**Product**
- A powered wrist-hand orthosis of the flexor hinge type, for the left hand. It moves the index and middle fingers together against a thumb held still.

**Who needs it**
- People with a neck injury at C5: shoulder and elbow work, the grip does not. They want to hold a fork, a pen or a carton.
- Orthotists sell it, fit it and repair it at their own bench.
- 100 a year.

**What it must do**
- Pinch with 18 N at the finger pads and hold 0.5 kg.
- Open 40 mm, and close from wide open to touch in 1.2 s.
- Keep its grip without current.
- Carry a stop control. A helper can free the hand without tools or power.
- Let the wrist be set from 10° flexion to 25° extension, and hold it there.
- Last three years at 200 grasps a day.

**What it must fit**
- Forearm 65 mm thick at 140 mm behind the wrist and 50 mm at 40 mm; wrist to knuckle 85 mm; thumb 20 mm across.
- No more than 55 mm sideways off the skin, and no more than 180 mm behind the wrist axis, leads apart.
- 400 g on the arm at most.
- The wheelchair's fused 12 V outlet, 9 W at most, and its three-wire centre-off rocker (pinch, open).

**Surroundings**
- Rain, spilt drinks, sweat, skin contact all day. Never immersed.
- ISO 22523 applies.

**Cost**
- 900 euros a piece at the works; 3,000 euros for all tooling.

**Shop**
- Our workshop turns, mills, forms sheet, sews and works leather and foam. Regular suppliers cast, forge, mould, print, cut by laser, wind springs, plate, cut gears and build electronics.

## Design

## What 18 N asks of the knuckle

An adult's finger pads lie about 78 mm from the knuckle axis, so 18 N needs 1.4 N m there. Finger and thumb meet after about 38° of closing. Both hold for any way of driving the fingers.

A gearmotor at the knuckle is the shortest path. It puts the heaviest part on a hand that the wearer can barely lift, and its leads cross the wrist. A pulled cable keeps the motor on the forearm, but it cannot push. Its return spring would take its share out of every pinch.

I put a linear drive on the forearm and a stiff rod to a lever on the finger piece. The rod pulls to pinch and pushes to open. The lever is 54 mm long, and 40 mm of stroke turns the knuckle 44.5°.

## A drive that follows the wrist

The wrist can be set over 45°, and the rod crosses it. With the drive fixed to the forearm, the pull would come 18° or more off the ram's line at full extension. That is at least 45 N × sin 18° = 14 N at the mouth of a ram reaching 100 mm beyond its bush. The nut, 15 mm behind the bush, would take more than 90 N sideways, twice its thrust.

So the whole drive swings on a trunnion on the cuff. At the ram's mouth the line of pull stays about 7 mm from the axis. This gives 45 N × 7 mm = 0.32 N m in a 3.5 mm rod, or 75 MPa. That rules out plastic; the rod is stainless steel.

## Force against speed

The rod's lever arm about the knuckle is 54 mm near closed and 45 mm wide open. Wide open with the wrist extended 30° it is 39 mm, so 1.4 N m needs 36 N. With an estimated 13% of drag in bush and wiper that becomes 42 N.

The motor gives 7 mN m at 8,400 rpm from 12 V. Through 3:1 and a screw of 0.794 mm lead, at 85% and 32% efficiency, it pulls 45 N and moves 37 mm/s. A 2:1 pair would pull only 30 N. At 5:1 the 34 mm to touch would take 1.5 s.

The screw's lead angle is 4.8°, so greased bronze on steel locks and no brake is needed. A ball screw would save power but run back. Three years of use is about 220,000 grasps, or some 120 hours of running, stalls apart. Whether the motor's brushes last that long has to be asked of its maker.

## Folding the drive flat

In line behind the screw, with a planetary stage and coupling, the motor would end about 183 mm behind the wrist. On top of the ram, it would lift the stop control to 58 mm off the skin. Both break the limits, so the motor lies beside the screw, 31.2 mm away. Guide rod, nut lug and limit switches fill the gap.

A single 3:1 pair across 31.2 mm needs a wheel of 23 mm radius, and the axes stand only 12 mm above the back plate. An idler bridges the gap instead: 12, 54 and 36 teeth of module 0.4. The acetal idler, 11.1 mm in radius, runs between a brass pinion and a brass wheel.

The screw runs in two 3 × 8 mm ball bearings in a milled aluminium frame. Its bronze nut slides on a 3 mm guide rod and carries a 6 mm aluminium tube.

## Letting go without power

A self-locking screw also locks a hand shut when the power fails. The rod therefore passes through a post on the lever and is held by a cone-pointed screw in a drilled seat. The screw's 8 mm knurled head turns by hand. The seat is 0.75 mm deep and the pitch 0.5 mm, so two turns free the rod. It has 36 mm of length to spare, and the fingers open.

With the wrist flexed 15°, the seat for a straight wrist would end the stroke just as finger and thumb touch: the 44.5° − 38° = 6.5° beyond touch are lost. The rod therefore has a second seat, 6 mm nearer to the drive, and 6 mm on a lever arm of 53 mm are 6.5°. From 5° flexion on, the screw goes into that one.

## Holding the wrist

At 15° flexion with the fingers closed, the rod passes 27 mm from the wrist axis: 45 N × 27 mm = 1.2 N m. The 0.5 kg object at 150 mm adds 0.74 N m and the hand about 0.3 N m. A disc spring of 1,150 N presses the cuff's ear on brake lining: 1,150 × 0.45 × 7.4 mm = 3.8 N m, before the acetal washer adds its part. The spring's washer is keyed to the pivot nut, so no drag reaches the screw's thread.

## Sheet, nylon and spring strip

The ram's axis lies 16.4 mm outside the cuff's mid-plane, so its pull bends the cuff's neck with 0.74 N m. Beside the stop pin's hole, 13.6 × 2 mm of metal sees about 81 MPa before notch effects. Aluminium 7075-T6 yields at about 500 MPa, but fatigue at the notch over 220,000 grasps has still to be worked out. Bend radii of 12 mm or more let it be formed hard.

The 3 mm finger crank folds over the finger at a 4 mm inside radius. That would crack 7075, so it is 5052-H32, with less strength. The far finger band and the thumb band are 1 mm spring stainless.

Every hand differs, and the tooling budget rules out moulds. The palm shell is printed in PA12 to the wearer's size. Its side wall is 5.5 mm thick, because it carries the rod's pull from pivot to pivot; trough and arch are 3 mm. The cover is polypropylene, vacuum-formed over one plug, with 3° draft, 14° at the front, and a 10 mm crown radius. Pivot screws, nuts and bushes are turned from bar.

## Current, water and leads

One varnished board limits the motor to between 0.34 and 0.70 A, which the fitter trims. A resistor picked by measurement on each board sets the top. Each press of the rocker drives for 3 s at most, so a stall ends by itself. Two sealed switches end the stroke. Every board plug differs in pitch or number of ways.

Motor, board, switches and stop control sit on the forearm, so no lead crosses the wrist. Supply and control leads leave at the rear through a clamp, and their in-line plugs pull apart when snagged. A rubber wiper hugs the ram.

## Assembly and service

The cuff gets its stop pin, trunnion bush and strap first. Hand and finger pieces are built as one unit and joined to it at the wrist. The drive is built on the bench, its rod is slid through the post, and the trunnion screw goes in from the arm's side. The fitter sets wrist, opening and pinch, then fits cover and pads. Three screws free the cover; the stop control's leads are long enough to lift it and unplug them.

## Check against the brief

- **Pinch 18 N:** met with the wrist straight or extended, and flexed by 5° or more in the rod's second seat, on all but paper-thin things, save wide open at full extension. There 45 N × 39 mm × 0.87 = 1.5 N m against 1.4 rests on estimated drag and screw efficiency, and is to be tested. **Missed on a sheet of paper:** soft finger pads may leave only 13 N, which is to be tested. The rod's first seat must move nearer to the drive, so that the same stroke closes the fingers further; trials on soft pads must show how far, and each millimetre costs up to 2 mm of opening, of which 5 mm are to spare. At 15° flexion the second seat closes the fingers no further than the first now does on a straight wrist, so paper stays missed there until a seat still nearer is added. **Missed on thin things between straight and 5° flexion:** there the rod stays in its first seat, which closes the fingers up to 1.8° less, or about 2.5 mm at the pads. A further seat, between the two, must make this up. Seats are 2.5 mm wide, so if the first moves by more than 1 mm, the second must move on too, and serve from a greater flexion.
- **0.5 kg:** met wherever the pinch is; 4.9 N on two faces at 18 N needs friction of 0.14.
- **Opening 40 mm:** met with the rod's first seat in its old place, about 49 mm with the wrist straight and 45 mm at its least favourable setting, and in the second seat well beyond 5° flexion. At 5° itself it isn't sure: of about 41 mm, a ram that stops 0.6 mm short takes about 1 mm. To be measured there, and everywhere again once the first seat has moved.
- **1.2 s:** met, 34 mm at 37 mm/s = 0.9 s, and the same with the wrist fully flexed and the rod in its second seat.
- **Grip without current:** met, a lead angle of 4.8° against a friction angle of about 10° at 32% efficiency; to be tested under vibration.
- **Stop control and release:** met, a latching button and two turns by hand.
- **Wrist:** met, 15° flexion to 30° extension; 3.8 N m holds against 2.3 with a dry lining. A wet one is to be tested.
- **Three years:** to be tested.
- **Arm sizes:** met; 73 and 59 mm between the wings' tips for 71 and 56 mm of arm and foam, 85 mm between the shell's pivots, a 20 mm thumb band.
- **Sideways 55 mm, rearward 180 mm:** met, 48 mm at the stop knob and 161 mm at the cuff.
- **400 g:** met by estimate, 320 g; a tenth more would still pass.
- **12 V, 9 W, rocker:** the rocker is met; the power isn't shown yet. 0.70 A × 12 V = 8.4 W, plus 0.1 W for a command, makes 8.5 W and leaves 0.5 W, or 40 mA, for the board's own draw, which has to be added up and measured. A limit of 0.74 A would leave nothing. The top is set by measurement on each board, because the driver chip's own scatter of some 8% would use the 0.5 W up.
- **Splashes, ISO 22523:** to be tested. The cover's rim has no gasket, and must get one unless a spray test shows that the drive does without.
- **Sweat, skin contact:** not shown. The nickel-plated rivet head inside the shell's wing touches the hand and must become stainless; the bare 7075 cuff is to be tested in sweat.
- **100 a year:** met; nothing needs a hard mould.
- **Cost and tooling:** not costed; suppliers' prices must be added up before release. Printing, vacuum forming, laser-cut sheet and bar work serve them.

These weak spots stay open, and the model doesn't cure them yet:

- The crank reaches an estimated 144 MPa at its near band, against a yield of about 160. It must become thicker or wider there.
- The far finger band is near yield if the middle finger alone takes the hardest pinch. Its strip needs more section too.
- The motor's run-on adds about 4 N when the fingers arrive at full speed. On a pinch of 26 N that would take the crank to 166 MPa, past yield, unless the 144 already count it; both pieces must be sized for it.

The model that follows still has the rod's first seat in its old place and lacks the further ones. This must be put right before it is released.

design.py (build123d, millimetres) builds the pieces and their assembly, and ends with product, the parts list, where each made piece names the folder of its shop programs. Its other words: bodies: what moves as one, the first standing still; joins: how the copies of a body hold; joints: a tree, each at 0 in the pose drawn; holds_by: the pair that keeps a setting, or hand, or load; stops: copies that meet at the end of a range; loops: pins that close a linkage; couples: gears, screws, belts and cables; followers: pushed along until they touch; cables: drawn only; order: each copy with the way it comes from, and how far; show: about six seconds of the product at work; stands: false if it is held, hung or bolted down; slack: loose by nature, but captive; yearly: how many are made in a year; spec: the ratings, loads, sizes and flows of such a product; drives: what moves each axis; tools: tool points with their payload; tolerances: datums, sizes and fits that matter, by piece. Part 1 of 3:

FILE: design.py
"""Powered wrist-hand orthosis of the flexor hinge type, left hand.

Side pieces: X runs to the fingers, Y to the back of the hand, Z outward from the palm shell's face; the origin is on the wrist axis.
Drive pieces: X runs along the ram, Z outward from the back plate; the origin lies under the place where the ram leaves the cover.
"""

import functools
import math
from collections import namedtuple

from build123d import *


# ---- Axes
WRIST_HEIGHT = 71.6
WRIST_RANGE = [-15, 30]  # flexion, extension
KNUCKLE = (85, 10.5)
LEVER, LEVER_ANGLE = 54, -75  # from the knuckle to the swivel
DRIVE_AT, DRIVE_ANGLE = (-42.6, 1.3), -13.5
TRUNNION = (-36, -3)  # where the drive swings on the cuff, so that the ram keeps pointing at the swivel
RAM_RANGE = [-37.5, 2.5]  # pinch, wide open; the ram runs on after finger and thumb have met, and so builds the pinch on thin things
KNUCKLE_RANGE, TRUNNION_RANGE = [-46, 10], [-11, 18]  # what the ram and the wrist between them make these follow
AXIS_H = 12  # ram, guide rod, gears and motor above the back plate

# ---- Cuff: corners of the blank (x, y, radius), and its four wings (start line, angle, inner radius)
CUFF_T = 2
CUFF_CORNERS = [(9.5, -9.5, 9), (9.5, 13, 9), (-18, 4, 8), (-25.5, 10, 8), (-27.5, 30, 4), (-58, 27, 4), (-58, 1, 1.5), (-78, 1, 0), (-82, 11, 0),
                (-112, 2, 10), (-124, 1, 4), (-124, 37, 6), (-161, 37, 6), (-161, 24, 15), (-146, -3, 35), (-146.5, -27, 40), (-161, -57, 15), (-159, -70, 7),
                (-122.5, -70, 8), (-118, -27, 8), (-100, -15.5, 15), (-53.5, -15.5, 4), (-53.5, -55, 7), (-24, -55, 7), (-24, -11, 12)]
LOBE_R, LOBE_BLEND = 10, 4  # round the trunnion, under the cover
REAR_TOP = ((-164, 3), (-116, 3), -80, 12)
REAR_LOW = ((-112, -28), (-164, -28), -62, 22)
FRONT_TOP = ((-61, 3), (-18, 7.5), -72, 12)
FRONT_LOW = ((-20, -18), (-57, -18), -70, 19)
PAD_T, SPINE_PAD_T = 3, 6  # closed-cell foam; the spine's stands well above the trunnion's head
REAR_PAD_X, FRONT_PAD_X = (-145.5, -125), (-52, -28)
REAR_PAD_LIP, FRONT_PAD_LIP = 14, 2.5  # beyond the bends; the rear pad runs out over both strap rivets
SPINE_PAD = [(-53, -14, 2), (-53, 0, 2), (-78, 0, 0), (-82, 10, 0), (-112, 1, 10), (-123, 0, 2), (-123, -14, 2)]
PALM_PAD = [(-16, -9.6, 4), (-16, 4, 3), (-3, 9.5, 12), (14, 10, 30), (30, 6, 20), (53, 7, 30), (87.8, 22.8, 9.5), (96.2, 7.3, 8.5), (78, -2.5, 4), (57, -6, 4), (50, -11, 5),
            (22, -16, 5), (-2, -9.6, 10)]  # over both pivot nuts

# ---- Straps
STRAP_W, HAND_STRAP_W = 25, 27
ARM_STRAP_T, ARM_STRAP_X, ARM_STRAP_RIVET = 2, -140.5, 8  # each rivet from its flange's root
ARM_RIVET_D, ARM_RIVET_HOLE, ARM_RIVET_SINK = 3, 3.1, 5.2  # countersunk flush on the arm's side
ARM_RIVET_RIM, ARM_RIVET_RIM_T, ARM_RIVET_HOLLOW, ARM_WASHER = 4.6, 0.5, 2, (7, 3.2, 0.5)  # the tail is rolled over an ISO 7089 washer
ARM_STRAP_TURN, ARM_STRAP_RUN = 10, 6  # radius at the band's tip and the run under the arm
TONGUE_START, ARM_STRAP_END, ARM_STRAP_LAP = 2, 4, 55  # the hook tongue and the strap's free end from the upper flange's root
PATCH_T, HOOK_L, PILE_L = 1.5, 45, 54  # hook tape under the hand strap's free end, and the loop tape that it lands on
LEATHER_T = 1
EYE_R, EYE_BACK, EYE_BACK_R = 1.2, 30, 2  # the fold round the wire, and the bend that lays it flat again
TAB_W, TAB_L, TAB_CUT, TAB_RIVET = 27, 17, 5.5, 10  # length and rivet from the loop's lower bar
STITCH_D, STITCH_PITCH, STITCHES, STITCH_DROP = 0.8, 2.5, 10, 6  # the seam across the tab, below its fold
LOOP_AT, LOOP_TILT, LOOP_LEAN = (42.8, 6.4), 4.5, 20
LOOP_D, LOOP_W, LOOP_H, LOOP_R, LOOP_GAP = 2, 31, 9.5, 2.5, 0.4
HAND_STRAP_SLOPE, HAND_STRAP_RISE, HAND_STRAP_R = 32, 6.5, 24
HAND_STRAP_EDGE_R, HAND_STRAP_LAP, HAND_STRAP_END = 12, 50, 6  # round the little-finger side, lap on itself, beyond the rivet
CAP_D, CAP_H, POST_HEAD = 9.5, 2, 8
CAP_SOCKET, CAP_SOCKET_L, CAP_HOLLOW, POST_D, RIVET_HOLE = 3.6, 2.8, 1.4, 2.8, 3.8  # inside the two-part rivets
RIVET_GRIP = 4  # at both; the post is 2 longer before it is set

# ---- Palm shell: a flat side wall above the crease, the thumb trough below it, and the arch across the palm
SHELL_T, SIDE_T = 3, 5.5  # trough and arch; the side wall, which carries the rod's pull from pivot to pivot
SHELL_TOP = [(-16.5, -10, 4), (-16.5, 4.3, 3), (-3, 10, 12), (14, 10.5, 30), (30, 6.5, 20), (53, 7.5, 30), (88, 23.5, 10), (97, 7, 9), (83, 0, 4), (81, -8, 0)]
SHELL_LOW = [(83.5, -58, 11), (62, -46, 40), (45, -30.5, 60), (-2, -10.4, 20)]
SHELL_FRONT = [(-10, -8, 0), (-10, 5, 0), (103, 5, 0), (103, -36, 0)]  # clear of the web, and square across the thumb
CREASE_AT, CREASE_ANGLE = (82, -4), 13.5
# Rows down from the crease: drop, rear end, front, length of the nose, depth of the outer face, curl at the rear end, end of the far wall
TROUGH = [(0, -78, 1.5, 5, 0, 0, -13), (7.5, -63, -3, 9, 2, 1.5, -18), (15, -52, -7, 12, 3.6, 3, -23), (22.5, -44, -5.7, 13, 4.3, 3.5, -27),
          (30, -38, -0.7, 13, 4.5, 3.5, -27), (37.5, -33, 3, 13, 4.5, 3.5, -25), (45, -27, 5, 13, 4.5, 3, -22), (52.5, -23, 6, 13, 4.5, 2.5, -19)]
TROUGH_FAR = 29.5  # depth of the far wall's outside
# Stations across the palm: depth, height, heading, rear, front, slope, crown
ARCH = [(1.5, -8.6, 0, 59, 70, 13.5, 0.1), (13, -6.8, 0, 63, 82, 13.5, 0.1), (26, -6.7, 0, 58, 89, 13, 0.4), (42, -8.5, -8, 47, 83, 10, 1.4), (59, -10.5, -8, 39, 74, 7, 1.8),
        (75, -11.5, 0, 35, 67, 3, 1.2), (85, -8.5, 45, 32, 62, 0, 0.6), (89, -1, 90, 29, 59, 0, 0)]
WING_H, WING_R, WING_RIVET = 12, 9, 4  # the flat wing on the little-finger side

# ---- Thumb band
BAND_T = 1  # spring strip, for this and the far finger band
THUMB_AT, THUMB_ANGLE, THUMB_R, THUMB_W, THUMB_WRAP, THUMB_SKEW = (97, -57.5), -45, 10, 9, 300, 15
STEM_L, STEM_W, STEM_RIVETS, STEM_SUNK = 36, 8, (-20, -30), 1  # along the far wall of the trough, with the heads let into it
SMALL_RIVET, SMALL_RIVET_HOLE = 2, 2.1

# ---- Finger crank, about the knuckle
CRANK_T, CRANK_BOSS, LEVER_TIP = 3, 10.5, 4.5
CRANK_BACK = [(0, 0, 0), (4.5, 9.3, 0), (11.5, 5.4, 8)]
CRANK_CORNERS = [(48, -3, 40), (59.5, -15, 0), (64.7, -22.3, 1), (58.3, -26.5, 3), (46, -13.5, 40),
                 (32, -5, 30), (11, -2.5, 8), (12.5, -22, 40)]
LEVER_BACK = [(5, -31, 60), (1, -16, 15), (-6.7, -8, 0)]
NEAR_BAND_AT, NEAR_BAND_ANGLE, NEAR_BAND_W, NEAR_BAND_ROOT_R = (33.6, 5.6), -8, 10, 1.5
NEAR_BAND = [(0.8, -84, 4), (8, -36, 40)]  # straight, angle, inner radius
NEAR_BAND_END = 6
FAR_BAND_AT, FAR_BAND_ANGLE, FAR_BAND_W = (62.5, -18.5), -54, 8.5
# The foot bears on the whole width of the crank's tip; from its edge the band runs over each finger, then back under both
FAR_BAND = [(-0.5, -60, 5), (1.1, -48, 10), (1.1, 82, 4), (1.1, -224, 8.5), (18.8, -45, 8)]
FAR_BAND_END = 1.5  # the finger rest ends turned up beyond the index finger's middle
FAR_FOOT = [(-FAR_BAND_W / 2, -1.6, 0.8), (-14.5, -2, 2), (-14.5, -10, 2), (FAR_BAND_W / 2, -8, 2)]  # inside the crank's tip
# Two rivets share the band's pull, 240 N at most on one (77 MPa, with the whole pinch on the middle finger); the third keeps the foot from turning
FAR_RIVETS = [(1.1, -5.2), (-4.8, -5.8), (-10.7, -5)]  # stainless, flush outside and polished over
SINK_D, SHOP_HEAD = 3.5, 0.9  # heads of a flush rivet; the upset one lies on the finger side
RIVET_PAD, RIVET_PAD_T = [(3.9, -2, 1.5), (-14.2, -2.3, 2), (-14.2, -9.7, 2), (3.9, -7.8, 2)], 2  # foam over those heads

# ---- Pivots
Pivot = namedtuple("Pivot", "thread pitch length relief_d relief_w bore flange flange_t flats", defaults=(0, 0, 0))  # a screw and its nut
KNUCKLE_PIVOT, WRIST_PIVOT, TRUNNION_PIVOT = Pivot(4, 0.7, 5.2, 3, 1.1, 6, 13, 1, 11), Pivot(4, 0.7, 8, 3, 1.1, 9, 16, 2, 14), Pivot(4, 0.7, 8.3, 3, 1.1, 8)
NUT_D, GLUE_GAP = 8, 0.1  # the nuts are bonded flush with the shell's inner face
WRIST_HEAD, WRIST_HEAD_H, WRIST_DOME, WRIST_COLLAR, WRIST_COLLAR_T, WRIST_SLOT_ANGLE = 9, 3, 1.2, 10.5, 0.8, 20
WRIST_TAKE_UP = 0.4  # the wrist screw's shoulder stays clear of its nut, so that the screw sets the friction
NUT_FLATS, NUT_FLATS_L, KEYED_T, KEYED_PLAY = 6, 2, 1.5, 0.15  # the wrist nut keys a washer under the spring: spring and screw turn with the hand, and no drag reaches the thread
WASHER_D, WASHER_T = 18, 0.8  # acetal, on the cuff at the wrist and on both sides of it at the trunnion
SLOT_W, SLOT_DEEP = 1, 1.6
# 1150 N on a lining of friction 0.45 at a radius of 7.5, and on the acetal washer, hold 5 N m; hand, payload and rod ask 2.3 at most
FRICTION_D, FRICTION_BORE, FRICTION_T = 18, 11, 0.8
SPRING_D, SPRING_BORE, SPRING_T, SPRING_FREE, SPRING_TRAVEL = 18, 9.2, 1, 1.4, 0.3  # DIN 2093 A 18
BUSH_D, BUSH_CLOSES, THRUST_D, THRUST_T, END_PLAY = 8, 0.03, 16, 0.5, 0.2  # the bore closes as the bush is pressed in; the washers are picked to leave the play
DISC_D, DISC_T, SPANNER_HOLE, SPANNER_PITCH, SPANNER_ANGLE = 17, 2, 1.6, 11, 80
TRUNNION_BUSH_D, TRUNNION_BOSS, TRUNNION_HOLE = 10, 9, 4.3  # in the cuff, on the frame and in the back plate
STOP_R, STOP_ANGLE, STOP_D, STOP_L, STOP_PLAY = 12, 198.5, 3.5, 4.3, 0.5  # the pin in the cuff that ends the wrist's swing
STOP_SHANK, STOP_HOLE, STOP_SINK, STOP_COLLAR, STOP_COLLAR_T = 2.96, 3, 4.4, 5, 0.5  # riveted flush from outside
CHAMFER = 0.5  # on heads and thread ends
RUN, PRESS, LIGHT_PRESS, LEAD_IN = 0.04, 0.04, 0.02, 0.3  # off a running shaft, onto a pressed one, the same on a small one, chamfer

# ---- Rod, swivel and ram
ROD_D, ROD_L, ROD_CRANK, ROD_CRANK_R = 3.5, 93, 1, 7  # length beyond the crank, which lies just outside the tube's mouth
ROD_IN, ROD_HOLE = 20, 3.8  # bonded in the tube; the post's hole clears its coat
SWIVEL_D, SWIVEL_ABOVE = 8, 5.2
SWIVEL_BARREL, SPIGOT_D, SPIGOT_SINK = 10, 5.5, 6.7  # the post turns in a bronze barrel, which is riveted into the lever
SWIVEL_PIN, SHIM_T, CLIP_GROOVE, CLIP_T, GROOVE_W, CLIP_LAND = 4, 0.5, 3.2, 0.6, 0.65, 1
CLAMP_THREAD, CLAMP_PITCH, CLAMP_L, CLAMP_RELIEF = 3, 0.5, 5.5, (2.2, 1.1)
CLAMP_HEAD, CLAMP_DOME, CLAMP_SLOT = 6, 1.5, 1
CLAMP_KNURL = 6  # under the slotted dome the head is knurled for finger and thumb, as wide as the post: it frees the hand with no tool or current
CLAMP_TIP, SEAT_DEEP = 0.8, 0.75  # the screw's cone point sits in a seat, which a drill's point leaves in the rod
SEAT_STEP = 6  # a second seat, for a flexed wrist, lies so much nearer to the drive
CLAMP_CORE, CLAMP_POCKET = 2.5, 3  # the tapping hole runs on under the rod, so that its edge bites too
TUBE_D, TUBE_MOUTH = 6, 90.5
TUBE_BORE, TUBE_PITCH, TUBE_THREAD_L, TUBE_IN, TUBE_UNDER = 3.8, 0.75, 8.2, 7, 0.05  # ground under size for the bush and the anodising

# ---- Cover and back plate
PLATE_T, COVER_T, COVER_H, COVER_R, DRAFT, FRONT_DRAFT = 2.5, 1.2, 25.2, 10, 3, 14
COVER_CORNERS = [(-95.7, -42.8, 11), (1.5, -42.8, 4), (7, -14, 40), (3.5, 7.3, 5), (-71, 7.3, 8), (-78.5, 10.6, 12), (-90.5, 10.6, 9), (-95.7, -1, 20)]
LUG = [(-76.5, -40, 0), (-74, -50, 1), (-66, -48, 1), (-63, -40, 0)]
COVER_SCREW_H, COVER_SCREWS_LOW, COVER_SCREW_TOP = 3, (-18.5, -71.5), -45
RAM_SLOT, CORD_NOTCH, COVER_HOLE, BUTTON_HOLE = 8, (11, 4.5), 2.4, 6.2
FILLER_Y, FILLER_H, FILLER_TONGUE, FILLER_PLAY = -7, 18, 9.5, 0.2  # the filler lies behind the ram's slot, and its tongue stands in it
WIPER_D, WIPER_BORE, WIPER_T, WIPER_SEAT = 8.4, 5.7, 1, (8.8, 0.85)  # a rubber ring that hugs the ram, between the filler and the frame's nose
KNOB_AT, KNOB_D, KNOB_H, KNOB_EDGE, KNOB_GAP = (-35.2, -13.4), 10.5, 4.5, 0.8, 6.5
KNOB_BORE, KNURLS = 2.9, 12  # the stem's knurl bites into it
BUTTON_BODY, BUTTON_THREAD, BUTTON_PITCH, BUTTON_BUSH, BUTTON_STEM, BUTTON_IN, BUTTON_TRAVEL = (8, 7, 7), 6, 0.75, 5.5, 3, 3, 2
BUTTON_FLAT, BUTTON_FLAT_R = 2.5, 1.3  # a flat on the bush keys it in the cover's D-shaped hole, whose corners a cutter leaves round
BUTTON_TAG, BUTTON_TAG_PITCH, SLEEVE_T, SLEEVE_L = (0.5, 1.5, 2.5), 4, 0.3, 3.3  # each solder tag lies in a shrunk sleeve
PANEL_NUT = (8, 2)

# ---- Drive frame
FLOOR_X, FLOOR_Y, FLOOR_T = (-81.5, -3), (-41.2, 5.7), 5
WALL_H, MOTOR_SEAT, BEARING_SEAT, BLOCK_Y, WALL_LOW = 20, -77.5, -74.5, (-11.5, 5.1), -37
NOSE_X, NOSE_END, NOSE_H, SHOULDER_H = -10.5, -4, 17.5, 14.5  # the corner over the ram is bevelled from SHOULDER_H
MOUNT_HOLE, MOUNT_SINK, M2_HOLE = 3.4, 6.8, 2.2
MOUNT_SCREWS = [(-15, -7), (-57, -18)]  # hold the back plate on the frame
TUNNEL_Y, TUNNEL = -29.7, (9, 3)  # a groove for the leads under the rear wall, which the back plate closes

# ---- Gears, screw and motor
MODULE, PINION_Z, IDLER_Z, WHEEL_Z, SHIFT, BACKLASH, FACE = 0.4, 12, 54, 36, 0.3, 0.05, 4
GEAR_X, HUB_D, HUB_L, WHEEL_PIN, WHEEL_BOSS_D = -82.6, 8, 4, 1, 4.4  # front face of the gears
SCREW_D, SCREW_LEAD, JOURNAL, SLIP, SCREW_X, SCREW_THREAD_L = 3.5, 0.794, 3, 0.02, (-91, -20.5), 52.8  # 6-32 UNC, cut and greased; the journal slips through bearings and gear
BEARING_D, BEARING_W, BEARING_FLANGE, BEARING_FLANGE_T, BEARING_RING = 8, 3, 9.2, 0.6, 4.6  # MF83ZZ
STUD_D, STUD_THREAD, STUD_PITCH, STUD_RELIEF, STUD_HEAD, STUD_HEAD_T, STUD_SLOT = 4, 3, 0.5, (2.2, 1.1), 6, 1.6, 0.8
MOTOR_D, MOTOR_L, MOTOR_PILOT, MOTOR_SHAFT, MOTOR_SHAFT_L, MOTOR_PCD, MOTOR_TAGS = 17, 33, 6, 2.38, 9, 11, 12  # 3/32 inch shaft
SHAFT_FLAT, SHAFT_FLAT_L = 0.8, 4.5  # from the motor's axis; it drives the pinion
GUIDE_Y, GUIDE_D, GUIDE_L, GUIDE_X = -7.5, 3, 75, -80.5
CARRIAGE_X, CARRIAGE_L, BARREL, KEEL = -34.5, 19, 4, 5.4  # the lead nut; from its axis to top and sides, and to its underside
SOCKET_CORE, SOCKET_DEEP, SOCKET_THREAD, GUIDE_HOLE, NUT_MOUTH = 5.2, 9, 7.7, 3.1, 4.7  # the countersink at the rear clears the thread's run-out
LUG_Y, LUG_L, LUG_H = -9.9, 14.6, 2.6  # its lug runs on the guide rod; LUG_H from the rod's axis to the lug's top, and down to the cam
CAM_RISE, CAM_RAMP = 2.6, 30  # below the guide rod both ends of the lug are ramps, which begin 1 clear of the switches' free plungers
NOSE_BUSH_D, NOSE_BUSH_L, BUFFER_D, NOSE_BUFFER_D, BUFFER_T = 8, 6, 5.6, 10, 1.5

# ---- Electrics
SWITCH, SWITCH_BELOW, SWITCH_TAG = (13.3, 6.5, 5.3), 1.8, 4.1  # long-stroke switch for a sliding cam, in the sizes of Omron's D2HW with posts; pitch of its tags
SWITCH_PITCH, SWITCH_POST, SWITCH_POST_L = 8.3, 2.6, 4.8  # two posts locate it, and are bonded in the floor
PLUNGER_X, PLUNGER_D = -2.8, 1.7
# The plunger's tip above the posts. The switch trips within 0.2 and the cam's crest stands within 0.15: the crest passes the trip by 0.8 and leaves 0.5 of travel,
# and the ram stops within 0.6 of its end, where the buffer is 1 away.
SWITCH_FREE, SWITCH_TRIP, SWITCH_CAM, SWITCH_SOLID = 7.2, 6.4, 5.6, 5.1
BRAKING = 0.3  # the ram runs on so far after a switch has tripped
BOARD_T, BOARD_Z, BOARD_BOSS = 1.6, 6, 5
BOARD_CORNERS = [(-38, -40.5, 1), (-3.5, -40.5, 1), (-1, -33, 1), (-1, -12.5, 1), (-9.5, -12.5, 1), (-9.5, -23.6, 1), (-25.1, -23.6, 1), (-25.1, -13, 1), (-51, -13, 1), (-51, -22.4, 1),
                 (-38, -22.4, 1)]
BOARD_SCREWS = [(-32.5, -37.5), (-5.8, -18.2)]
Header = namedtuple("Header", "pitch ends wide aside high mated hole")
XH, PH, ZH = Header(2.5, 4.9, 5.75, 0.53, 7, 9.8, 1), Header(2, 3.9, 4.5, 0.55, 6, 8, 0.75), Header(1.5, 3, 3.5, 0.45, 4.5, 5.6, 0.7)  # JST XH, PH and ZH
# Series, ways, middle of the pin row, its direction; no two are alike
SOCKETS = {"supply": (XH, 2, (-28.7, -30.8), 90), "stop": (PH, 3, (-22.5, -27.7), 90), "motor": (PH, 2, (-22.5, -35.7), 90),
           "control": (ZH, 3, (-9, -29.4), 90), "limits": (ZH, 4, (-28.2, -18.8), 90)}
CORD_CLAMP_X, CORD_CLAMP, CORD_SCREWS, CORD_NIP = -89.7, (5, 17, 5.8), 12, 0.3
GROMMET, GROMMET_MOUTH = (6.5, 10.2, 4), (8, 2.8)  # the clamp's tongue, which lines the cover's notch
SUPPLY_D, CONTROL_D, WIRE_D = 1.8, 2.2, 1
SUPPLY_Y, CONTROL_Y = (-31.9, -30.1), -27.6  # in the cord clamp
COUPLER_L, COUPLER_T, COUPLER_PITCH = 14, 4, 2.5  # the in-line plugs, which pull apart when a lead is snagged
SEALED, SEALED_L, SEALED_R, SEALED_WALL = (10, 6), 18, 2, 1  # the control lead's is moulded on, and watertight

# ---- Worked out
CUFF_Z = FRICTION_T
CUFF_TOP = CUFF_Z + CUFF_T
PLATE_Z = CUFF_TOP + WASHER_T + END_PLAY / 2
SPRING_Z = CUFF_TOP + WASHER_T + KEYED_T
ROD_Z = PLATE_Z + PLATE_T + AXIS_H
CRANK_Z = THRUST_T + END_PLAY / 2
IDLER_Y = -MODULE * (WHEEL_Z + IDLER_Z) / 2
MOTOR_Y = IDLER_Y - MODULE * (IDLER_Z + PINION_Z) / 2
TUBE_X = CARRIAGE_X + CARRIAGE_L - TUBE_IN
TUBE_L = TUBE_MOUTH - TUBE_X
WHEEL_BOSS = FLOOR_X[0] - BEARING_FLANGE_T - GEAR_X
IDLER_BOSS = FLOOR_X[0] - GEAR_X - END_PLAY / 2
WHEEL_PIN_X = GEAR_X - FACE - HUB_L / 2
JOURNAL_L = BEARING_SEAT + BEARING_FLANGE_T - SCREW_X[0]
WALL_T = MOTOR_SEAT - FLOOR_X[0]
STUD_L = FLOOR_X[0] - GEAR_X + FACE + END_PLAY / 2
WRIST_NUT_L = SIDE_T + SPRING_Z
WRIST_SHOULDER = SPRING_FREE - SPRING_TRAVEL - WRIST_TAKE_UP
TRUNNION_SHOULDER = CUFF_T + 2 * WASHER_T + END_PLAY
KNUCKLE_SHOULDER = CRANK_T + 2 * THRUST_T + END_PLAY
SWIVEL_H = ROD_Z - CRANK_Z - CRANK_T - SWIVEL_BARREL  # from the post's shoulder to the rod
GROOVE_Z = SWIVEL_BARREL + CRANK_T + SHIM_T + END_PLAY
POINT_SLOPE = SEAT_DEEP / (CLAMP_CORE / 2)
CLAMP_Z = ROD_D / 2 - SEAT_DEEP + POINT_SLOPE * CLAMP_TIP / 2 + CLAMP_L  # from the rod's axis to the head
POST_L = RIVET_GRIP + CAP_HOLLOW
SWITCH_Y = LUG_Y - SWITCH_CAM
CAM_RUN = 1 / math.tan(math.radians(CAM_RAMP))
CAM_RAMPS = [[(end, LUG_Y + CAM_RISE), (end + inward * CAM_RISE * CAM_RUN, LUG_Y)] for end, inward in ((0, 1), (LUG_L, -1))]  # foot and crest, rear and front
TRIP_REACH = (SWITCH_TRIP - SWITCH_CAM + PLUNGER_D / 2 * (1 / math.cos(math.radians(CAM_RAMP)) - 1)) * CAM_RUN  # from the crest to a plunger as it trips
SWITCH_X = [CARRIAGE_X + end + crest[0] + side * (TRIP_REACH - BRAKING) - PLUNGER_X for end, (_, crest), side in zip(RAM_RANGE[::-1], CAM_RAMPS[::-1], (1, -1))]  # open, pinch
SWITCH_POSTS = [(x + side * SWITCH_PITCH / 2, SWITCH_Y) for x in SWITCH_X for side in (-1, 1)]
BUTTON_TAGS = [(side * BUTTON_TAG_PITCH / 2, 0, -BUTTON_BODY[2]) for side in (-1, 1)]
MOTOR_SCREWS = [AXIS_H + side * MOTOR_PCD / 2 for side in (-1, 1)]
FLOOR = [(FLOOR_X[0], FLOOR_Y[0], 0), (FLOOR_X[1], FLOOR_Y[0], 2), (FLOOR_X[1], FLOOR_Y[1], 0), (FLOOR_X[0], FLOOR_Y[1], 0)]
REAR_WALL = [(FLOOR_X[0], WALL_LOW, 0), (MOTOR_SEAT, WALL_LOW, 0), (MOTOR_SEAT, BLOCK_Y[0] - 3, 5.5), (BEARING_SEAT, BLOCK_Y[0], 1), (BEARING_SEAT, BLOCK_Y[1], 0), (FLOOR_X[0], BLOCK_Y[1], 0)]
NOSE = [(NOSE_X, BLOCK_Y[0], 0), (NOSE_END, BLOCK_Y[0], 0), (NOSE_END, BLOCK_Y[1], 0), (NOSE_X, BLOCK_Y[1], 0)]
WINDOW = [(MOTOR_SEAT, -37.8, 2.2), (-35.2, -37.8, 2.2), (-35.2, -34.3, 1), (-29.8, -34.3, 1), (-29.8, -37.8, 2.2), (-6.5, -37.8, 2.2), (-6.5, -23.5, 2.2), (-25.7, -23.5, 1),
          (-25.7, -14.5, 2.2), (-30.7, -14.5, 2.2), (-30.7, -23.5, 1), (MOTOR_SEAT, -23.5, 2.2)]  # for the motor, leads and solder joints

SIDE = Pos(0, 0, WRIST_HEIGHT) * Rot(90, 0, 0)
DRIVE_ON_SIDE = Pos(*DRIVE_AT, PLATE_Z + PLATE_T) * Rot(0, 0, DRIVE_ANGLE)
DRIVE = SIDE * DRIVE_ON_SIDE
LOOP_ON_SIDE = Pos(*LOOP_AT) * Rot(0, 0, LOOP_TILT)
THUMB_ON_SIDE = Pos(*THUMB_AT, -TROUGH_FAR) * Rot(0, 0, THUMB_ANGLE) * Pos(0, 0, -BAND_T)
FAR_ON_CRANK = Pos(*FAR_BAND_AT, -BAND_T) * Rot(0, 0, FAR_BAND_ANGLE)
NEAR_ON_CRANK = Pos(*NEAR_BAND_AT) * Rot(0, 0, NEAR_BAND_ANGLE)
ON_FLOOR, HANGING = (Align.CENTER, Align.CENTER, Align.MIN), (Align.CENTER, Align.CENTER, Align.MAX)


def spot(place, *point):
    """A point of a placed piece, in the frame that it is placed in."""
    return (place * Pos(*point)).position


def flat(point):
    return point.X, point.Y


def polar(radius, angle):
    return radius * math.cos(math.radians(angle)), radius * math.sin(math.radians(angle))


SWIVEL_ON_CRANK = polar(LEVER, LEVER_ANGLE)
SWIVEL_AT = Vector(*KNUCKLE, ROD_Z) + Vector(SWIVEL_ON_CRANK)
ROD_CRANK_AT = spot(DRIVE_ON_SIDE, TUBE_MOUTH + ROD_CRANK, 0, AXIS_H)
ROD_ANGLE = math.degrees(math.atan2(SWIVEL_AT.Y - ROD_CRANK_AT.Y, SWIVEL_AT.X - ROD_CRANK_AT.X))
ROD_BEND = ROD_ANGLE - DRIVE_ANGLE
SEATS_AT = [polar((SWIVEL_AT - ROD_CRANK_AT).length - step, ROD_BEND) for step in (0, SEAT_STEP)]
TRUNNION_AT = flat(spot(DRIVE_ON_SIDE, *TRUNNION))
TAB_RIVET_AT = flat(spot(LOOP_ON_SIDE, 0, -TAB_RIVET))
WING_FACE = ARCH[-1][0] + SHELL_T / 2
WING_RIVET_Y = ARCH[-1][1] + WING_RIVET - LOOP_AT[1]  # along the hand strap, from the loop's lower bar
WING_RIVET_AT = flat(spot(LOOP_ON_SIDE, 0, WING_RIVET_Y))
STOP_AT = polar(STOP_R, STOP_ANGLE)
STEM_HOLES = [(x, -STEM_W / 2) for x in STEM_RIVETS]


# ---- Outlines and sheet work

def rounded(corners):
    """The face inside corners (x, y, radius)."""
    turns = []
    for before, (x, y, radius), after in zip(corners[-1:] + corners[:-1], corners, corners[1:] + corners[:1]):
        corner = Vector(x, y)
        back, on = (Vector(before[:2]) - corner).normalized(), (Vector(after[:2]) - corner).normalized()
        half = math.radians(back.get_angle(on)) / 2
        leg, crest = radius / math.tan(half), radius / math.sin(half) - radius
        turns.append((corner + back * leg, corner + (back + on).normalized() * crest, corner + on * leg) if radius else (corner, None, corner))
    edges = []
    for (start, crest, end), (following, _, _) in zip(turns, turns[1:] + turns[:1]):
        if crest is not None:
            edges.append(Edge.make_three_point_arc(start, crest, end))
        edges.append(Edge.make_line(end, following))
    face = Face(Wire(edges))
    return face if face.normal_at().Z > 0 else -face


class Bend(namedtuple("Bend", "start end angle radius t")):
    """Begins on the line from start to end, and folds what lies left of it: up for a positive angle."""

    @property
    def k(self):
        return 0.38 if self.radius <= self.t else 0.43 if self.radius <= 3 * self.t else 0.5

    @property
    def allowance(self):
        return math.radians(abs(self.angle)) * (self.radius + self.k * self.t)

    @property
    def left(self):
        return Vector(0, 0, 1).cross(Vector(self.end) - Vector(self.start)).normalized()

    @property
    def axis(self):
        return Axis(Vector(*self.start, self.t + self.radius if self.angle > 0 else -self.radius), Vector(self.end) - Vector(self.start))

    def line(self, share):
        """The line across the blank at that share of the allowance."""
        return [Vector(p) + self.left * self.allowance * share for p in (self.start, self.end)]

    def carry(self, share=1):
        """Where the blank beyond that line goes."""
        turn = Location((0, 0, 0), self.axis.direction, self.angle * share)
        return Pos(self.axis.position) * turn * Pos(-self.axis.position - self.left * self.allowance * share)


def bent_zone(blank, bend, steps=12):
    """The bent part itself: turned where its edges run straight round, lofted where they wander."""
    sections = []
    for share in (k / steps for k in range(steps + 1)):
        start, end = bend.line(share)
        across = max((blank & Edge.make_line(start, end)).edges(), key=lambda edge: edge.length)
        a, b = sorted((across @ 0, across @ 1), key=lambda p: (p - start).length)
        up = Vector(0, 0, bend.t)
        sections.append(((a - start).length, (b - start).length, Wire.make_polygon([spot(bend.carry(share), *p) for p in (a, b, b + up, a + up)])))
    if all(abs(a - sections[0][0]) + abs(b - sections[0][1]) < 1e-6 for a, b, _ in sections):
        return Solid.revolve(Face(sections[0][2]), abs(bend.angle), bend.axis if bend.angle > 0 else bend.axis.reverse())
    return Solid.make_loft([wire for _, _, wire in sections])


def folded(blank, t, bends):
    """The flats and bends of a blank of thickness t, with the bends listed from the base outward."""
    flats, solids = [(blank.face(), Location())], []
    for bend in bends:
        zone = Face(Wire.make_polygon(bend.line(0) + bend.line(1)[::-1]))
        face, place = flats.pop(min(range(len(flats)), key=lambda k: flats[k][0].distance_to(zone.center())))
        solids.append(bent_zone(blank.face(), bend).moved(place))
        for part in (face - zone).faces():
            beyond = part.distance_to(Edge.make_line(*bend.line(0))) > 1e-4
            flats.append((part, place * bend.carry() if beyond else place))
    return solids + [Solid.extrude(face, (0, 0, t)).moved(place) for face, place in flats]


def strip_bends(steps, t, width, place=Location()):
    """Bends across a strip that runs along Y from 0, from steps (straight, angle, inner radius), and where the last one ends."""
    bends, y = [], 0
    for straight, angle, radius in steps:
        y += straight
        bends.append(Bend(flat(spot(place, -width / 2 - 1, y)), flat(spot(place, width / 2 + 1, y)), angle, radius, t))
        y += bends[-1].allowance
    return bends, y


def turned(profile):
    """The half section of a round piece about Z, from points (radius, z)."""
    return Face(Wire.make_polygon([(r, 0, z) for r, z in profile]))


# ---- Forearm

CUFF_BENDS = [Bend(*wing, CUFF_T) for wing in (REAR_TOP, REAR_LOW, FRONT_TOP, FRONT_LOW)]
TOP_FLANGE = CUFF_BENDS[0].carry() * Pos(ARM_STRAP_X, CUFF_BENDS[0].line(1)[0].Y, CUFF_T)
LOW_FLANGE = CUFF_BENDS[1].carry() * Pos(ARM_STRAP_X, CUFF_BENDS[1].line(1)[0].Y, CUFF_T) * Rot(0, 0, 180)
ARM_RIVET_SEATS = [flange * Pos(0, ARM_STRAP_RIVET, -CUFF_T) * Rot(180, 0, 0) for flange in (LOW_FLANGE, TOP_FLANGE)]  # on the arm's side


def cuff_blank():
    with BuildSketch() as blank:
        add(rounded(CUFF_CORNERS))
        with Locations(TRUNNION_AT):
            Circle(LOBE_R)
        fillet(blank.vertices().filter_by(lambda corner: abs(math.dist(flat(corner), TRUNNION_AT) - LOBE_R) < 1e-4 and corner.X < TRUNNION_AT[0] + LOBE_R - 1), LOBE_BLEND)
        Circle(NUT_D / 2, mode=Mode.SUBTRACT)
        with Locations(TRUNNION_AT):
            Circle(TRUNNION_BUSH_D / 2, mode=Mode.SUBTRACT)
        with Locations(*[(ARM_STRAP_X, bend.line(1)[0].Y + bend.left.Y * ARM_STRAP_RIVET) for bend in CUFF_BENDS[:2]]):
            Circle(ARM_RIVET_HOLE / 2, mode=Mode.SUBTRACT)
    return blank.sketch


def make_cuff():
    sheet = folded(cuff_blank(), CUFF_T, CUFF_BENDS)
    with BuildPart() as cuff:
        add(sheet)
        with Locations((*STOP_AT, CUFF_T)):
            CounterSinkHole(STOP_HOLE / 2, STOP_SINK / 2, CUFF_T, 90)
        with Locations(*ARM_RIVET_SEATS):
            CounterSinkHole(ARM_RIVET_HOLE / 2, ARM_RIVET_SINK / 2, CUFF_T, 90)
    return cuff.part


def band_pad_bends(wings):
    return [Bend(start, end, angle, radius - PAD_T, PAD_T) for start, end, angle, radius in wings]


def band_pad_blank(wings, sides, lip):
    ends = []
    for bend, xs in zip(band_pad_bends(wings), (sides[::-1], sides)):
        a, b = bend.line(1 + lip / bend.allowance)
        ends += [(x, a.Y + (b.Y - a.Y) * (x - a.X) / (b.X - a.X), 2) for x in xs]
    with BuildSketch() as blank:
        add(rounded(ends))
    return blank.sketch


def make_band_pad(wings, sides, lip):
    sheet = folded(band_pad_blank(wings, sides, lip), PAD_T, band_pad_bends(wings))
    with BuildPart() as pad:
        add(sheet)
    return pad.part


def make_rear_pad():
    return make_band_pad((REAR_TOP, REAR_LOW), REAR_PAD_X, REAR_PAD_LIP)


def make_front_pad():
    return make_band_pad((FRONT_TOP, FRONT_LOW), FRONT_PAD_X, FRONT_PAD_LIP)


def make_spine_pad():
    with BuildPart() as pad:
        with BuildSketch():
            add(rounded(SPINE_PAD))
            with Locations(TRUNNION_AT):
                Circle(LOBE_R, mode=Mode.SUBTRACT)
        extrude(amount=SPINE_PAD_T)
    return pad.part


def make_patch(length):
    with BuildPart() as patch:
        with BuildSketch():
            RectangleRounded(STRAP_W, length, 2)
        extrude(amount=PATCH_T)
    return patch.part


def make_hook_patch():
    return make_patch(HOOK_L)


def make_loop_patch():
    return make_patch(PILE_L)


def arm_strap_path():
    """From the lower flange under the arm and round its far side: the steps, and the straight that ends on the hook tongue."""
    flange = CUFF_BENDS[1].line(1)[0].Y - min(y for _, y, _ in CUFF_CORNERS)
    steps = [(flange, -90 - REAR_LOW[2], ARM_STRAP_TURN)]
    bends, y = strip_bends(steps, ARM_STRAP_T, STRAP_W)
    under = spot(LOW_FLANGE * bends[0].carry(), 0, y + ARM_STRAP_RUN)
    landing = Plane(TOP_FLANGE * Pos(0, ARM_STRAP_END, ARM_STRAP_T))
    radius = (landing.origin - under).dot(landing.z_dir) / (1 + landing.z_dir.Y)
    return steps + [(ARM_STRAP_RUN, -270 - REAR_TOP[2], radius)], (under + Vector(0, radius, 0) - landing.origin).dot(landing.y_dir)


def arm_strap_bends():
    steps, straight = arm_strap_path()
    bends, y = strip_bends(steps, ARM_STRAP_T, STRAP_W)
    return bends, y + straight


def tongue_bends():
    """From the upper flange on round the arm, under the strap."""
    steps, straight = arm_strap_path()
    radius = steps[-1][2]
    bends, y = strip_bends([(ARM_STRAP_END + straight, -math.degrees((ARM_STRAP_LAP - straight) / radius), radius - ARM_STRAP_T)], ARM_STRAP_T, STRAP_W)
    return bends, y + TONGUE_START


def tongue_blank():
    length, side = tongue_bends()[1], STRAP_W / 2
    with BuildSketch() as blank:
        add(rounded([(-side, TONGUE_START, 2), (side, TONGUE_START, 2), (side, length, 1.5), (-side, length, 1.5)]))
        with Locations((0, ARM_STRAP_RIVET)):
            Circle(ARM_RIVET_HOLE / 2, mode=Mode.SUBTRACT)
    return blank.sketch


def make_hook_tongue():
    sheet = folded(tongue_blank(), ARM_STRAP_T, tongue_bends()[0])
    with BuildPart() as tongue:
        add(sheet)
    return tongue.part


def arm_strap_blank():
    length, side = arm_strap_bends()[1], STRAP_W / 2
    with BuildSketch() as blank:
        add(rounded([(-side, 3, 2), (0, -1.5, 22), (side, 3, 2), (side, length, 2), (-side, length, 2)]))
        with Locations((0, ARM_STRAP_RIVET)):
            Circle(ARM_RIVET_HOLE / 2, mode=Mode.SUBTRACT)
    return blank.sketch


def make_forearm_strap():
    sheet = folded(arm_strap_blank(), ARM_STRAP_T, arm_strap_bends()[0])
    with BuildPart() as strap:
        add(sheet)
    return strap.part


# ---- Hand

def trough_section(drop, rear, front, nose, near, curl, end):
    """A J through the thumb trough, parallel to the crease: outer face, round the web, far wall."""
    place = Pos(*CREASE_AT) * Rot(0, 0, CREASE_ANGLE)
    at = lambda along, depth: spot(place, along, -drop, -depth)
    root, middle, skins = front - nose, (near + TROUGH_FAR) / 2, []
    for inset in (0, SHELL_T):
        outer, far, tip = near + inset, TROUGH_FAR - inset, front - inset
        pull_along, pull_across = 0.55 * (tip - root), 0.55 * (middle - outer)
        skins.append([Edge.make_bezier(at(rear, outer + curl), at((2 * rear + root) / 3, outer), at((rear + 2 * root) / 3, outer), at(root, outer)),
                      Edge.make_bezier(at(root, outer), at(root + pull_along, outer), at(tip, middle - pull_across), at(tip, middle)),
                      Edge.make_bezier(at(tip, middle), at(tip, middle + pull_across), at(root + pull_along, far), at(root, far)),
                      Edge.make_line(at(root, far), at(end, far))])
    outside, inside = skins
    return Wire([*outside, Edge.make_line(outside[-1] @ 1, inside[-1] @ 1), *inside[::-1], Edge.make_line(inside[0] @ 0, outside[0] @ 0)])


def arch_section(depth, height, heading, rear, front, slope, crown):
    """A crowned bar with round edges, across the arch."""
    place = Pos((rear + front) / 2, height, -depth) * Rot(heading, 0, 0) * Rot(0, 0, slope)
    half, t = (front - rear - SHELL_T) / 2, SHELL_T / 2
    at = lambda x, y: spot(place, x, y)
    return Wire([Edge.make_bezier(at(-half, t - crown), at(0, t + crown), at(half, t - crown)),
                 Edge.make_bezier(at(half, t - crown), at(half + 1.33 * t, t - crown), at(half + 1.33 * t, -t - crown), at(half, -t - crown)),
                 Edge.make_bezier(at(half, -t - crown), at(0, crown - t), at(-half, -t - crown)),
                 Edge.make_bezier(at(-half, -t - crown), at(-half - 1.33 * t, -t - crown), at(-half - 1.33 * t, t - crown), at(-half, t - crown))])


def stop_track():
    """The middle line of the groove in the shell's tail, whose round ends meet the stop pin."""
    short = math.degrees(STOP_PLAY / 2 / STOP_R)
    first, last = STOP_ANGLE - WRIST_RANGE[1] + short, STOP_ANGLE - WRIST_RANGE[0] - short
    return Edge.make_three_point_arc(*(polar(STOP_R, angle) for angle in (first, (first + last) / 2, last)))


@functools.cache
def make_palm_shell():
    crease = Plane(origin=(*CREASE_AT, 0), z_dir=(*polar(1, CREASE_ANGLE + 90), 0))
    wall = Solid.extrude(rounded(SHELL_TOP + SHELL_LOW), (0, 0, -SIDE_T)).split(crease, Keep.TOP).solids().sort_by(SortBy.VOLUME)[-1]
    trough = Solid.make_loft([trough_section(*row) for row in TROUGH]) & Solid.extrude(rounded(SHELL_FRONT + SHELL_LOW).moved(Pos(0, 0, 1)), (0, 0, -TROUGH_FAR - 2))
    depth, height, _, rear, front, _, _ = ARCH[-1]
    with BuildPart() as shell:
        add(wall)
        add(trough)
        add(Solid.make_loft([arch_section(*station) for station in ARCH]))
        with BuildSketch(Plane.XY.offset(-WING_FACE)):
            add(rounded([(rear, height, 0), (front, height, 0), (front, height + WING_H, WING_R), (rear, height + WING_H, WING_R)]))
        extrude(amount=SHELL_T)
        Cylinder(FRICTION_BORE / 2 - 2 * GLUE_GAP, FRICTION_T / 2, align=ON_FLOOR)  # centres the friction washer
        with BuildSketch():
            SlotArc(stop_track(), STOP_D + STOP_PLAY)
        extrude(amount=FRICTION_T - STOP_L - STOP_PLAY, mode=Mode.SUBTRACT)
        for at, pivot in (((0, 0), WRIST_PIVOT), (KNUCKLE, KNUCKLE_PIVOT)):  # seats that keep the nuts from turning
            with Locations(at):
                Cylinder(NUT_D / 2 + GLUE_GAP, 2 * SIDE_T, mode=Mode.SUBTRACT)
            with BuildSketch(Plane((*at, -SIDE_T))):
                Circle(pivot.flange / 2 + 2 * GLUE_GAP)
                Rectangle(2 * pivot.flange, pivot.flats + 4 * GLUE_GAP, mode=Mode.INTERSECT)
            extrude(amount=pivot.flange_t, mode=Mode.SUBTRACT)
        with Locations((*TAB_RIVET_AT, 2 * LEATHER_T - RIVET_GRIP)):
            Cylinder(POST_HEAD / 2 + 0.5, SIDE_T, align=HANGING, mode=Mode.SUBTRACT)  # the rivet's head lies below the pad
        with Locations((*TAB_RIVET_AT, -SHELL_T / 2), (*WING_RIVET_AT, -depth)):
            Cylinder(RIVET_HOLE / 2, 2 * SHELL_T, mode=Mode.SUBTRACT)
        with Locations(*[spot(THUMB_ON_SIDE, *hole, BAND_T + SHELL_T - STEM_SUNK) for hole in STEM_HOLES]):
            Cylinder(SMALL_RIVET_HOLE / 2, 2 * SHELL_T, mode=Mode.SUBTRACT)
            Cylinder(SINK_D / 2 + 0.5, 2 * STEM_SUNK, align=ON_FLOOR, mode=Mode.SUBTRACT)
    return shell.part


def make_palm_pad():
    with BuildPart() as pad:
        with BuildSketch():
            add(rounded(PALM_PAD))
        extrude(amount=PAD_T)
    return pad.part


THUMB_BENDS = [Bend((-20, 0), (20, 0), THUMB_WRAP, THUMB_R, BAND_T)]


def thumb_band_blank():
    """A stem, and a band that climbs square over the thumb and then winds forward round it."""
    crest, length = THUMB_BENDS[0].allowance * 90 / THUMB_WRAP, THUMB_BENDS[0].allowance + 2.5
    skew = (length - crest) * math.tan(math.radians(THUMB_SKEW))
    with BuildSketch() as blank:
        add(rounded([(0, -STEM_W, 3), (0, crest, 30), (skew, length, 1.5), (skew - THUMB_W, length, 1.5), (-THUMB_W, crest, 30), (-THUMB_W, -1, 0.8),
                     (-STEM_L, -1, 3), (-STEM_L, -STEM_W, 3)]))
        with Locations(*STEM_HOLES):
            Circle(SMALL_RIVET_HOLE / 2, mode=Mode.SUBTRACT)
    return blank.sketch


def make_thumb_band():
    sheet = folded(thumb_band_blank(), BAND_T, THUMB_BENDS)
    with BuildPart() as band:
        add(sheet)
    return band.part


def tab_bends():
    """A fold round the loop's wire that comes down on its own back, and the place on the outer layer that would lie over the wire."""
    back, outer = math.radians(EYE_BACK), EYE_BACK_R + LEATHER_T
    slope = (EYE_R * (1 + math.cos(back)) - outer * (1 - math.cos(back))) / math.sin(back)
    bends, y = strip_bends([(0, 180 + EYE_BACK, EYE_R), (slope, -EYE_BACK, EYE_BACK_R)], LEATHER_T, TAB_W)
    return bends, y - (EYE_R + outer) * math.sin(back) - slope * math.cos(back)


def tab_blank():
    bar, side = tab_bends()[1], TAB_W / 2
    half = [(side, TAB_CUT - TAB_L, 1), (side - TAB_CUT, -TAB_L, 3), (TAB_CUT - side, -TAB_L, 3), (-side, TAB_CUT - TAB_L, 1)]
    with BuildSketch() as blank:
        add(rounded(half + [(x, bar - y, r) for x, y, r in half[::-1]]))
        with Locations((0, -TAB_RIVET), (0, bar + TAB_RIVET)):
            Circle(RIVET_HOLE / 2, mode=Mode.SUBTRACT)
        with Locations((0, -STITCH_DROP), (0, bar + STITCH_DROP)), GridLocations(STITCH_PITCH, 0, STITCHES, 1):
            Circle(STITCH_D / 2, mode=Mode.SUBTRACT)
    return blank.sketch


def make_strap_tab():
    sheet = folded(tab_blank(), LEATHER_T, tab_bends()[0])
    with BuildPart() as tab:
        add(sheet)
    return tab.part


LOOP_PLACE = Pos(0, 0, LEATHER_T + EYE_R) * Rot(-LOOP_LEAN, 0, 0)
HAND_STRAP_PLACE = Pos(0, WING_RIVET_Y, -WING_FACE) * Rot(0, 180, 0)

def make_strap_loop():
    side, gap = LOOP_W / 2, LOOP_GAP / 2
    with BuildPart() as loop:
        with BuildLine() as path:
            FilletPolyline((gap, 0), (side, 0), (side, LOOP_H), (-side, LOOP_H), (-side, 0), (-gap, 0), radius=LOOP_R)
        with BuildSketch(Plane.YZ.offset(gap)):
            Circle(LOOP_D / 2)
        sweep(path=path.line)
    return loop.part


def hand_strap_crest():
    """Height and depth at which the strap's inner face lies level on the back of the hand."""
    bar, eye = spot(LOOP_PLACE, 0, LOOP_H), PATCH_T + LEATHER_T
    cos, sin = polar(1, HAND_STRAP_SLOPE)
    return bar.Y - eye * cos + HAND_STRAP_RISE * sin + HAND_STRAP_R * (1 - cos), bar.Z - eye * sin - HAND_STRAP_RISE * cos - HAND_STRAP_R * sin


def hand_strap_bends():
    """From the wing over the back of the hand, through the loop and back, where its hook patch lands on the loop patch."""
    top, crest = hand_strap_crest()
    steps = [(top - HAND_STRAP_EDGE_R - WING_RIVET_Y, -90, HAND_STRAP_EDGE_R), (crest + WING_FACE - HAND_STRAP_EDGE_R, -HAND_STRAP_SLOPE, HAND_STRAP_R),
             (HAND_STRAP_RISE, 180, PATCH_T), (HAND_STRAP_RISE, HAND_STRAP_SLOPE, HAND_STRAP_R + LEATHER_T + 2 * PATCH_T)]
    bends, y = strip_bends(steps, LEATHER_T, HAND_STRAP_W)
    return bends, y + HAND_STRAP_LAP


def hand_strap_blank():
    length, side = hand_strap_bends()[1], HAND_STRAP_W / 2
    with BuildSketch() as blank:
        add(rounded([(-side, -HAND_STRAP_END, 5), (side, -HAND_STRAP_END, 5), (side, length, 5), (-side, length, 5)]))
        Circle(RIVET_HOLE / 2, mode=Mode.SUBTRACT)
    return blank.sketch


def make_hand_strap():
    sheet = folded(hand_strap_blank(), LEATHER_T, hand_strap_bends()[0])
    with BuildPart() as strap:
        add(sheet)
    return strap.part


# ---- Fingers

def near_band_bends():
    bends, y = strip_bends(NEAR_BAND, CRANK_T, NEAR_BAND_W, NEAR_ON_CRANK)
    return bends, y + NEAR_BAND_END


FAR_RIVETS_ON_CRANK = [flat(spot(FAR_ON_CRANK, *p)) for p in FAR_RIVETS]


def crank_blank():
    tip = [(*flat(Vector(polar(LEVER + LEVER_TIP, LEVER_ANGLE)) + Vector(polar(side * LEVER_TIP, LEVER_ANGLE + 90))), LEVER_TIP - 0.2) for side in (1, -1)]
    length, side = near_band_bends()[1], NEAR_BAND_W / 2
    band = [(*flat(spot(NEAR_ON_CRANK, x, y)), r) for x, y, r in ((-side, -0.6, NEAR_BAND_ROOT_R), (-side, length, 3), (side, length, 3), (side, 0, NEAR_BAND_ROOT_R))]
    with BuildSketch() as blank:
        add(rounded(CRANK_BACK + band + CRANK_CORNERS + tip + LEVER_BACK))
        Circle(CRANK_BOSS)
        Circle(BUSH_D / 2, mode=Mode.SUBTRACT)
    return blank.sketch


def make_finger_crank():
    sheet = folded(crank_blank(), CRANK_T, near_band_bends()[0])
    with BuildPart() as crank:
        add(sheet)
        with Locations(*[(*p, CRANK_T) for p in FAR_RIVETS_ON_CRANK]):
            CounterSinkHole(SMALL_RIVET_HOLE / 2, SINK_D / 2, CRANK_T, 90)
        with Locations(Plane(SWIVEL_ON_CRANK, z_dir=(0, 0, -1))):
            CounterSinkHole(SPIGOT_D / 2, SPIGOT_SINK / 2, CRANK_T, 90)
    return crank.part


def far_band_bends():
    bends, y = strip_bends(FAR_BAND, BAND_T, FAR_BAND_W)
    return bends, y + FAR_BAND_END


def far_band_crests():
    """Under the tops of its two arches, where it presses on the fingers."""
    crests, place = [], Location()
    for bend in far_band_bends()[0]:
        crests.append(spot(place, 0, bend.start[1], -bend.radius) + Vector(0, bend.radius))
        place *= bend.carry()
    return crests[1::2]


def far_band_blank():
    length, side = far_band_bends()[1], FAR_BAND_W / 2
    with BuildSketch() as blank:
        add(rounded([*FAR_FOOT, (side, length, 1.4), (-side, length, 1.4)]))
        with Locations(*FAR_RIVETS):
            Circle(SMALL_RIVET_HOLE / 2, mode=Mode.SUBTRACT)
    return blank.sketch


def make_far_finger_band():
    sheet = folded(far_band_blank(), BAND_T, far_band_bends()[0])
    with BuildPart() as band:
        add(sheet)
    return band.part


def make_rivet_pad():
    with BuildPart() as pad:
        with BuildSketch():
            add(rounded(RIVET_PAD))
        extrude(amount=RIVET_PAD_T)
    return pad.part


def make_bush(seat, bore, length):
    with BuildPart() as bush:
        Cylinder((seat + PRESS) / 2, length, align=ON_FLOOR)
        chamfer(bush.edges().group_by(Axis.Z)[-1], LEAD_IN)
        Cylinder((bore + BUSH_CLOSES) / 2, length, align=ON_FLOOR, mode=Mode.SUBTRACT)
    return bush.part


def make_knuckle_bush():
    return make_bush(BUSH_D, KNUCKLE_PIVOT.bore, CRANK_T)


def make_trunnion_bush():
    return make_bush(TRUNNION_BUSH_D, TRUNNION_PIVOT.bore, CUFF_T)


def make_ring(outside, bore, thick):
    with BuildPart() as ring:
        with BuildSketch():
            Circle(outside / 2)
            Circle(bore / 2, mode=Mode.SUBTRACT)
        extrude(amount=thick)
    return ring.part


def make_thrust_washer():
    return make_ring(THRUST_D, KNUCKLE_PIVOT.bore + 0.3, THRUST_T)


def make_pivot_washer():
    return make_ring(WASHER_D, TRUNNION_PIVOT.bore + 0.3, WASHER_T)


def make_keyed_washer():
    with BuildPart() as washer:
        with BuildSketch():
            Circle(WASHER_D / 2)
        extrude(amount=KEYED_T)
        with BuildSketch():
            Circle((NUT_D + KEYED_PLAY) / 2)
            Rectangle(WASHER_D, NUT_FLATS + KEYED_PLAY, mode=Mode.INTERSECT)
        extrude(amount=KEYED_T, mode=Mode.SUBTRACT)
    return washer.part


def make_friction_washer():
    return make_ring(FRICTION_D, FRICTION_BORE, FRICTION_T)


def make_end_buffer():
    return make_ring(BUFFER_D, GUIDE_D, BUFFER_T)


def make_nose_buffer():
    return make_ring(NOSE_BUFFER_D, NOSE_BORES[0][1], BUFFER_T)


def make_pivot_nut(pivot, diameter, length):
    with BuildPart() as nut:
        Cylinder(diameter / 2, length, align=HANGING)
        chamfer(nut.edges().group_by(Axis.Z)[-1], LEAD_IN)
        with BuildSketch(Plane.XY.offset(-length)):
            Circle(pivot.flange / 2)
            Rectangle(2 * pivot.flange, pivot.flats, mode=Mode.INTERSECT)
        extrude(amount=pivot.flange_t)
        Cylinder(pivot.thread / 2, length, align=HANGING, mode=Mode.SUBTRACT)
    return nut.part


def make_knuckle_nut():
    return make_pivot_nut(KNUCKLE_PIVOT, NUT_D, SIDE_T)


def make_wrist_nut():
    """It runs on through the cuff as the wrist's journal, and ends in two flats."""
    body = make_pivot_nut(WRIST_PIVOT, NUT_D - RUN, WRIST_NUT_L)
    with BuildPart() as nut:
        add(body)
        with GridLocations(0, NUT_FLATS + NUT_D, 1, 2):
            Box(NUT_D, NUT_D, NUT_FLATS_L, align=HANGING, mode=Mode.SUBTRACT)
    return nut.part


def pivot_shank(pivot, shoulder):
    """Thread, relief and shoulder of a pivot screw; the shoulder starts at z = 0."""
    thread, neck, journal = pivot.thread / 2, pivot.relief_d / 2, (pivot.bore - RUN) / 2
    return [(0, -pivot.length), (thread - CHAMFER, -pivot.length), (thread, CHAMFER - pivot.length), (thread, -pivot.relief_w), (neck, -pivot.relief_w), (neck, 0),
            (journal - 0.2, 0), (journal, 0.2), (journal, shoulder)]


def make_disc_screw(pivot, shoulder):
    top, rim = shoulder + DISC_T, DISC_D / 2
    with BuildPart() as screw:
        revolve(turned(pivot_shank(pivot, shoulder) + [(rim, shoulder), (rim, top - CHAMFER), (rim - CHAMFER, top), (0, top)]), Axis.Z)
        with Locations((0, 0, top)), GridLocations(SPANNER_PITCH, 0, 2, 1):
            Hole(SPANNER_HOLE / 2, DISC_T)
    return screw.part


def make_knuckle_screw():
    return make_disc_screw(KNUCKLE_PIVOT, KNUCKLE_SHOULDER)


def make_trunnion_screw():
    return make_disc_screw(TRUNNION_PIVOT, TRUNNION_SHOULDER)


def dome_radius(diameter, rise):
    return (diameter**2 / 4 + rise**2) / (2 * rise)


def make_wrist_screw():
    top, rim, ball = WRIST_SHOULDER + WRIST_HEAD_H, WRIST_HEAD / 2, dome_radius(WRIST_HEAD, WRIST_DOME)
    collar, step = WRIST_COLLAR / 2, WRIST_SHOULDER + WRIST_COLLAR_T
    with BuildPart() as screw:
        with BuildSketch(Plane.XZ):
            with BuildLine():
                Polyline((0, top), *pivot_shank(WRIST_PIVOT, WRIST_SHOULDER), (collar, WRIST_SHOULDER), (collar, step), (rim, step), (rim, top - WRIST_DOME))
                RadiusArc((rim, top - WRIST_DOME), (0, top), -ball)
            make_face()
        revolve(axis=Axis.Z)
        with Locations((0, 0, top - SLOT_DEEP)):
            Box(2 * WRIST_HEAD, SLOT_W, 2 * SLOT_DEEP, align=ON_FLOOR, mode=Mode.SUBTRACT)
    return screw.part


STOP_BODY = [(0, -STOP_L), (STOP_D / 2 - LEAD_IN, -STOP_L), (STOP_D / 2, LEAD_IN - STOP_L), (STOP_D / 2, -STOP_COLLAR_T), (STOP_COLLAR / 2, -STOP_COLLAR_T), (STOP_COLLAR / 2, 0), (STOP_SHANK / 2, 0)]


def make_stop_pin():
    """As riveted: its tail fills the cuff's countersink."""
    with BuildPart() as pin:
        revolve(turned(STOP_BODY + [(STOP_SHANK / 2, CUFF_T - (STOP_SINK - STOP_SHANK) / 2), (STOP_SINK / 2, CUFF_T), (0, CUFF_T)]), Axis.Z)
    return pin.part


# ---- Rod and ram

SPIGOT_R = (SPIGOT_D - RUN) / 2
BARREL_BODY = [(SWIVEL_PIN / 2, SWIVEL_BARREL), (SWIVEL_D / 2, SWIVEL_BARREL), (SWIVEL_D / 2, 0), (SPIGOT_R, 0)]
